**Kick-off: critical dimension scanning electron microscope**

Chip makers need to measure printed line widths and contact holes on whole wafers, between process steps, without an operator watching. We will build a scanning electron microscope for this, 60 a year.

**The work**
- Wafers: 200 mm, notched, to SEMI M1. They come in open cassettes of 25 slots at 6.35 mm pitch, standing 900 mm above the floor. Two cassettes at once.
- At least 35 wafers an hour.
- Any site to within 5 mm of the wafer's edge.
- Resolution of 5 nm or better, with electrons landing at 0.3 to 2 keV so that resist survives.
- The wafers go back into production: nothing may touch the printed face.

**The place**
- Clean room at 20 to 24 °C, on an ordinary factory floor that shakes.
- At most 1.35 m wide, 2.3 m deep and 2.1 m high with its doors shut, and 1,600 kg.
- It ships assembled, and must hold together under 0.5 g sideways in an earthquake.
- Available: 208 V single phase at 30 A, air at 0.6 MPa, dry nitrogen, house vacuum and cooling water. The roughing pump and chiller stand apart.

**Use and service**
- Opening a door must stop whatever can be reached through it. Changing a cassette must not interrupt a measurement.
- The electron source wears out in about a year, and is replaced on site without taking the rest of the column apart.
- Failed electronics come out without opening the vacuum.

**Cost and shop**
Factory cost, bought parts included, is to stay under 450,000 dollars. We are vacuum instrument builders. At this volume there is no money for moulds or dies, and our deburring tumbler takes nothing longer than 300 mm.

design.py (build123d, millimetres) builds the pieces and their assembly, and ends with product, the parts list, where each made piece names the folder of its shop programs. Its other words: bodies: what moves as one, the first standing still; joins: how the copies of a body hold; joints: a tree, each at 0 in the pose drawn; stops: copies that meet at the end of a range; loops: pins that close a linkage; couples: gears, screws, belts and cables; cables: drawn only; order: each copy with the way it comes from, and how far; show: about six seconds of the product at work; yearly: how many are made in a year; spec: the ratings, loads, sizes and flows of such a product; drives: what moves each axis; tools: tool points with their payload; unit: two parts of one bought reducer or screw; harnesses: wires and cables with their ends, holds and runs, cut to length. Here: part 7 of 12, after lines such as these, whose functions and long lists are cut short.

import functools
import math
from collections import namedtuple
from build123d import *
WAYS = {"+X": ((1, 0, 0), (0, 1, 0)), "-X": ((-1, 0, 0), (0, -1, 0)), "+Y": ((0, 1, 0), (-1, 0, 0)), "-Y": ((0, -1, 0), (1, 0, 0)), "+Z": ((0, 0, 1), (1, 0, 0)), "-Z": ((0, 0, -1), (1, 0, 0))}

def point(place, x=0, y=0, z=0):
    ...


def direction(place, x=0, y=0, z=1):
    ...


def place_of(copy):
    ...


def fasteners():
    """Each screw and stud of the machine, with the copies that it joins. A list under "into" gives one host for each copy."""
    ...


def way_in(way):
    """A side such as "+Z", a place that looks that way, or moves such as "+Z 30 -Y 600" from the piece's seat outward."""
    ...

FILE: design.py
def group(name, way, *steps):
    return {"group": name, "steps": steps, "way": way}


def screw_copies():
    count, named = {}, {}
    for fastener in fasteners():
        if kind := fastener.fixing.screw:
            count[kind] = count.get(kind, 0) + 1
            named[f"{kind}-{count[kind]}"] = fastener
    return named


def screw_path(f, step):
    """Out of its hole, and then aside: toward a named side, "outward" from the axis of the piece that it fixes, or "as its piece" came in that step."""
    moves = [direction(f.place, z=f.fixing.length + f.fixing.sink + 4)]
    if f.fixing.aside == "as its piece":
        moves += (way_in(step["way"]) if "group" in step else step)["path"]
    elif f.fixing.aside == "outward":
        x, y, _ = point(place_of(f.holds).inverse() * f.place)
        moves.append(direction(place_of(f.holds), *(Vector(x, y).normalized() * 60)))
    elif f.fixing.aside:
        side, far = f.fixing.aside.split()
        moves.append([v * int(far) for v in WAYS[side][0]])
    return tuple(tuple(round(v, 4) for v in move) for move in moves)


def in_order(steps, loose):
    """The steps, with each screw driven as soon as the pieces that it joins are there. Gives them, and the copies put."""
    order, there = [], set()
    for step in steps:
        if "group" in step:
            inner, copies = in_order(step["steps"], loose)
            order += [{"group": step["group"], "steps": inner}, {"put": ["@" + step["group"]], **way_in(step["way"])}]
        else:
            copies = step["put"]
            order.append(step)
        there.update(copies)
        ready = {}
        for copy, f in list(loose.items()):
            if {f.holds, f.into, f.through or f.into} <= there:
                ready.setdefault(screw_path(f, step), []).append(copy)
                del loose[copy]
        order += [{"put": batch, "path": [list(move) for move in path]} for path, batch in ready.items()]
    return order, there
